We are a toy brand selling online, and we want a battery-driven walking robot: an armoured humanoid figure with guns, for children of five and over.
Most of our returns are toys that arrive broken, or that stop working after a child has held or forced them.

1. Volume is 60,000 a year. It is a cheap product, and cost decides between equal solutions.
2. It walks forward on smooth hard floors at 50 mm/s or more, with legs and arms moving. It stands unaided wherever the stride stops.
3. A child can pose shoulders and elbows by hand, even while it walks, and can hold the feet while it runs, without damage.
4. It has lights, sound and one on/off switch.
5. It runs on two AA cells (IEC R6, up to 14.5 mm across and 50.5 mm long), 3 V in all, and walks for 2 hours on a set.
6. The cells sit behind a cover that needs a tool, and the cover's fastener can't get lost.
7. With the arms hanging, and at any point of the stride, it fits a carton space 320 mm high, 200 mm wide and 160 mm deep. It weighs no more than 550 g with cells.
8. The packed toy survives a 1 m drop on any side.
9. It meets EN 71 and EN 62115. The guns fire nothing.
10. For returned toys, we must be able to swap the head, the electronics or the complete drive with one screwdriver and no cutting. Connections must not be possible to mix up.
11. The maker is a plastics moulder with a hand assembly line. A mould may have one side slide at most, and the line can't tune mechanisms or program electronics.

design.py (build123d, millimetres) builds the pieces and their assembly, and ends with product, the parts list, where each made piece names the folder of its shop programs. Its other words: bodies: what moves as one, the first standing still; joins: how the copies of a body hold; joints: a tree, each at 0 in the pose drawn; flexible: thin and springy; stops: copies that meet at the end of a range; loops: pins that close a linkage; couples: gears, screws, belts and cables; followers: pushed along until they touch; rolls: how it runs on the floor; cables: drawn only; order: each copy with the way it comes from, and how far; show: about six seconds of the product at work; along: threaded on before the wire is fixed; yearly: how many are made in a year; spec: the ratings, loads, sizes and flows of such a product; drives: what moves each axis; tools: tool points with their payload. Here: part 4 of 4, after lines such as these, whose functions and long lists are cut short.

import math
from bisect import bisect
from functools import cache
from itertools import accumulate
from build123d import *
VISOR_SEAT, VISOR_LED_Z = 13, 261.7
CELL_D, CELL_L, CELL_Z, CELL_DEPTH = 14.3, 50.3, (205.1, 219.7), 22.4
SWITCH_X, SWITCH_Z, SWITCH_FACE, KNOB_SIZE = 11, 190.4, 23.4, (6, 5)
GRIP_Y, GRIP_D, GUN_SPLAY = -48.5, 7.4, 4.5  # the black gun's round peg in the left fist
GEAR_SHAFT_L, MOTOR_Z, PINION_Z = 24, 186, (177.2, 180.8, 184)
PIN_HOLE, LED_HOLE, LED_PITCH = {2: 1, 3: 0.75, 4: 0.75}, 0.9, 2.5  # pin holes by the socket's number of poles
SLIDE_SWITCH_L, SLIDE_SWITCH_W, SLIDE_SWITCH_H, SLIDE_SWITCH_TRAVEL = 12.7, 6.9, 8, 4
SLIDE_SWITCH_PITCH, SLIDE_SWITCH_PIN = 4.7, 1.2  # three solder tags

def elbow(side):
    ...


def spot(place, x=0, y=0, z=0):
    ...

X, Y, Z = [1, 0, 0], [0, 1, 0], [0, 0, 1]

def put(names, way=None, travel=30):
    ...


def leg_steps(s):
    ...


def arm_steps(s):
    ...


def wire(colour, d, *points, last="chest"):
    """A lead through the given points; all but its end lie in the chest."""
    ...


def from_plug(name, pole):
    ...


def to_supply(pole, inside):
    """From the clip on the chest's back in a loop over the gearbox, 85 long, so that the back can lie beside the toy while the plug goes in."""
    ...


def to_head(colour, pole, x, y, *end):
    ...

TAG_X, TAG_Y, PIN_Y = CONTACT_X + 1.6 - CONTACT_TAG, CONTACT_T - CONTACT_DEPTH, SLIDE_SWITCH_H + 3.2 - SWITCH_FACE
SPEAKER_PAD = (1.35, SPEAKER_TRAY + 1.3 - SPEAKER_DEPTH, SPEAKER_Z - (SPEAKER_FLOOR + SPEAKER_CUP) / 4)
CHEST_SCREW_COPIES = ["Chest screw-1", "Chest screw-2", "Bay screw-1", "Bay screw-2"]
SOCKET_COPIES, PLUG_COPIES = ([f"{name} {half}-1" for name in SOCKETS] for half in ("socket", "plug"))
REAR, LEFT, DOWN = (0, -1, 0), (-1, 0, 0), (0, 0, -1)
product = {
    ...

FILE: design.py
    "tools": [{"on": "Left forearm inner-1", "at": spot(elbow(-1), 12, GRIP_Y, GRIP_D / 2), "payload_kg": 0.009}],
    # Supply: one rail, 3 V from two AA cells in series, 0.6 A when walking. Lower contact (plus) > switch, which is the stop > fuse on the board; upper contact > ground.
    # From the board: the motor straight from the rail (26 AWG, 1.6 A at stall on these cells); the speaker by a transistor and both LEDs by resistors from the voice chip (28 AWG),
    # which has a rail of its own behind a diode and a capacitor. Supply, motor and head each have a keyed plug with a pitch of its own; the chest's LED stands on the board. There are no sensors, brakes or encoders.
    "cables": [
        wire("red", 1.1, (TAG_X, TAG_Y, CELL_Z[0]), (19.3, -4.8, 202), (18.8, -6, 196.4), (13, -9.6, 191.6), (SWITCH_X, PIN_Y, SWITCH_Z)),
        wire("red", 1.1, (SWITCH_X + SLIDE_SWITCH_PITCH, PIN_Y, SWITCH_Z), (17.6, -9.6, 193), (18.8, -9.4, 200.6), (18.4, -10, 206), (18, -12, 213), (17.8, -12.8, 220.6), *to_supply(1, 0)),
        wire("black", 1.1, (TAG_X, TAG_Y, CELL_Z[1]), (18.6, -9.2, 220.6), (17.2, -11.4, 223.4), *to_supply(2, 1.2)),
        wire("red", 1.1, *from_plug("Motor", 3), (5, 1.2, 227.2), (8.5, -1, 224), (9, 1.5, 219.3), (4.7, 6.3, 217), (0, 6.63, MOTOR_Z + 28), last="pelvis"),
        wire("black", 1.1, *from_plug("Motor", 1), (-4.6, 5.4, 224.8), (-10, 1, 219.7), (-9.8, -5, 217.7), (-5.2, -7.8, 215.8), (0, -6.63, MOTOR_Z + 28), last="pelvis"),
        *[to_head("yellow", pole, s * 1.5, 1.2, (s * 1.4, 2, 256), (s * LED_PITCH / 2, VISOR_SEAT - 6.2, VISOR_LED_Z)) for s, pole in ((1, 3), (-1, 4))],
        *[to_head("white", pole, s * 1.2, -1.2, (s * 1.3, -2.4, 247.6), (s * SPEAKER_PAD[0], *SPEAKER_PAD[1:])) for s, pole in ((1, 1), (-1, 2))],
    ],
    # Gears, shafts, slots and ball seats are greased as they go in. Motor, head and the chest's back get their leads and plugs, and are tested, before the body is built.
    # The gearbox is filled with its left half lying open. The body is built face down in a nest, which carries both fronts, the arms and the head until the backs are screwed on.
    "order": [
        {"group": "motor", "steps": [put(["Motor-1", "Motor shaft-1"]), put("Motor pinion-1", DOWN, 10)]},
        {"group": "crankshaft", "steps": [put("Crankshaft-1"), put("Output gear-1", X, 20), put("Slip clutch-1", X, 20)]},
        *leg_steps(1), *leg_steps(-1),
        {"group": "gearbox with legs", "steps": [
            put("Gearbox left-1"), put(["Gear shaft-1", "Gear shaft-2"], X), put("Crown gear-1", X), put("@motor", X), put("Compound gear-1", X), put("Compound gear-2", X),
            put("@crankshaft", X, 45), put("Gearbox right-1", X), put(["Gearbox screw-1", "Gearbox screw-2", "Gearbox screw-3"], X), put("Crank-1", X, 10), put("Crank-2", LEFT, 10),
            put("@right leg", X, 40), put("@left leg", LEFT, 40), put(["Hip rod-1", "Link rod-1"], LEFT, 75), put(["Hip washer-1", "Push cap-1"], X, 20), put("Hip nut-1", X, 20)]},
        {"group": "gun", "steps": [put("Gun outer-1"), put("Gun inner-1", X)]},
        *arm_steps(1), *arm_steps(-1),
        {"group": "board", "steps": [put("Board-1"), put(SOCKET_COPIES, REAR, 10), put("LED-1", Y, 10)]},
        {"group": "chest front", "steps": [put("Chest front-1"), put("Chest lens-1", REAR, 40), put("@board", REAR, 40), put(["Board screw-1", "Board screw-2"], REAR, 40)]},
        {"group": "chest back", "steps": [put("Chest back-1"), put("Cover insert-1", Y, 35), put("Switch slider-1", Y, 35), put(["Switch-1", "Switch lever-1"], Y, 35),
                                          put(["Cell contact-1", "Cell contact-2", "Bridge contact-1"], Y), put(["Contact screw-1", "Contact screw-2", "Contact screw-3"], Y, 20)]},
        {"group": "helmet front", "steps": [put("Helmet front-1"), put("Visor-1", REAR), put("LED-2", REAR)]},
        {"group": "helmet back", "steps": [put("Helmet back-1"), put(["Speaker-1", "Speaker cone-1", "Speaker gasket-1", "Speaker terminals-1"], Y, 20)]},
        {"group": "head", "steps": [put("@helmet front"), put("@helmet back", REAR, 40), put("Helmet screw-1", REAR)]},
        {"group": "cover", "steps": [put("Battery cover-1"), put("Screw retainer-1", Y, 10)]},
        put("Pelvis front-1"), put("@chest front", Z, 10), put("@right arm", REAR, 50), put("@left arm", REAR, 50),
        put(["Socket cap-1", "Socket cap-2"], REAR), put(["Socket screw-1", "Socket screw-2"], REAR), put("@gearbox with legs", REAR, 80), put("Pelvis back-1", REAR, 50), put("Pelvis screw-1", REAR, 35),
        put(["Fin-1", "Hose-1"], REAR, 20), put("@head", REAR, 40), put(PLUG_COPIES, REAR, 20), put("@chest back", REAR, 60), put(CHEST_SCREW_COPIES, REAR, 50),
        put("Cell-1", REAR, 25), put("Cell-2", REAR, 25), {"put": ["@cover"], "path": [[0, 0, -1.4], [0, -25, 0]]}, put("Cover screw-1", REAR, 15),
    ],
    "show": [
        {"move": {"left elbow": 75, "right elbow": 49, "left arm pose": 15, "right arm pose": 39}, "seconds": 1.2},
        {"move": {"switch": SLIDE_SWITCH_TRAVEL}, "seconds": 0.4},
        {"light": True, "seconds": 0.3},
        {"move": {"crank": 1440, "roll": 240}, "seconds": 4.3, "steady": True},
    ],
    "spec": {"size": [179, None, 290], "grams": 400, "volts": 3, "watts": 1.8, "run_hours": 2, "use": "toy",
             "work": [{"drive": "crank", "by": "motor", "out": "right hip", "travel": 15.6, "newtons": 250, "rated": 65}]},
}
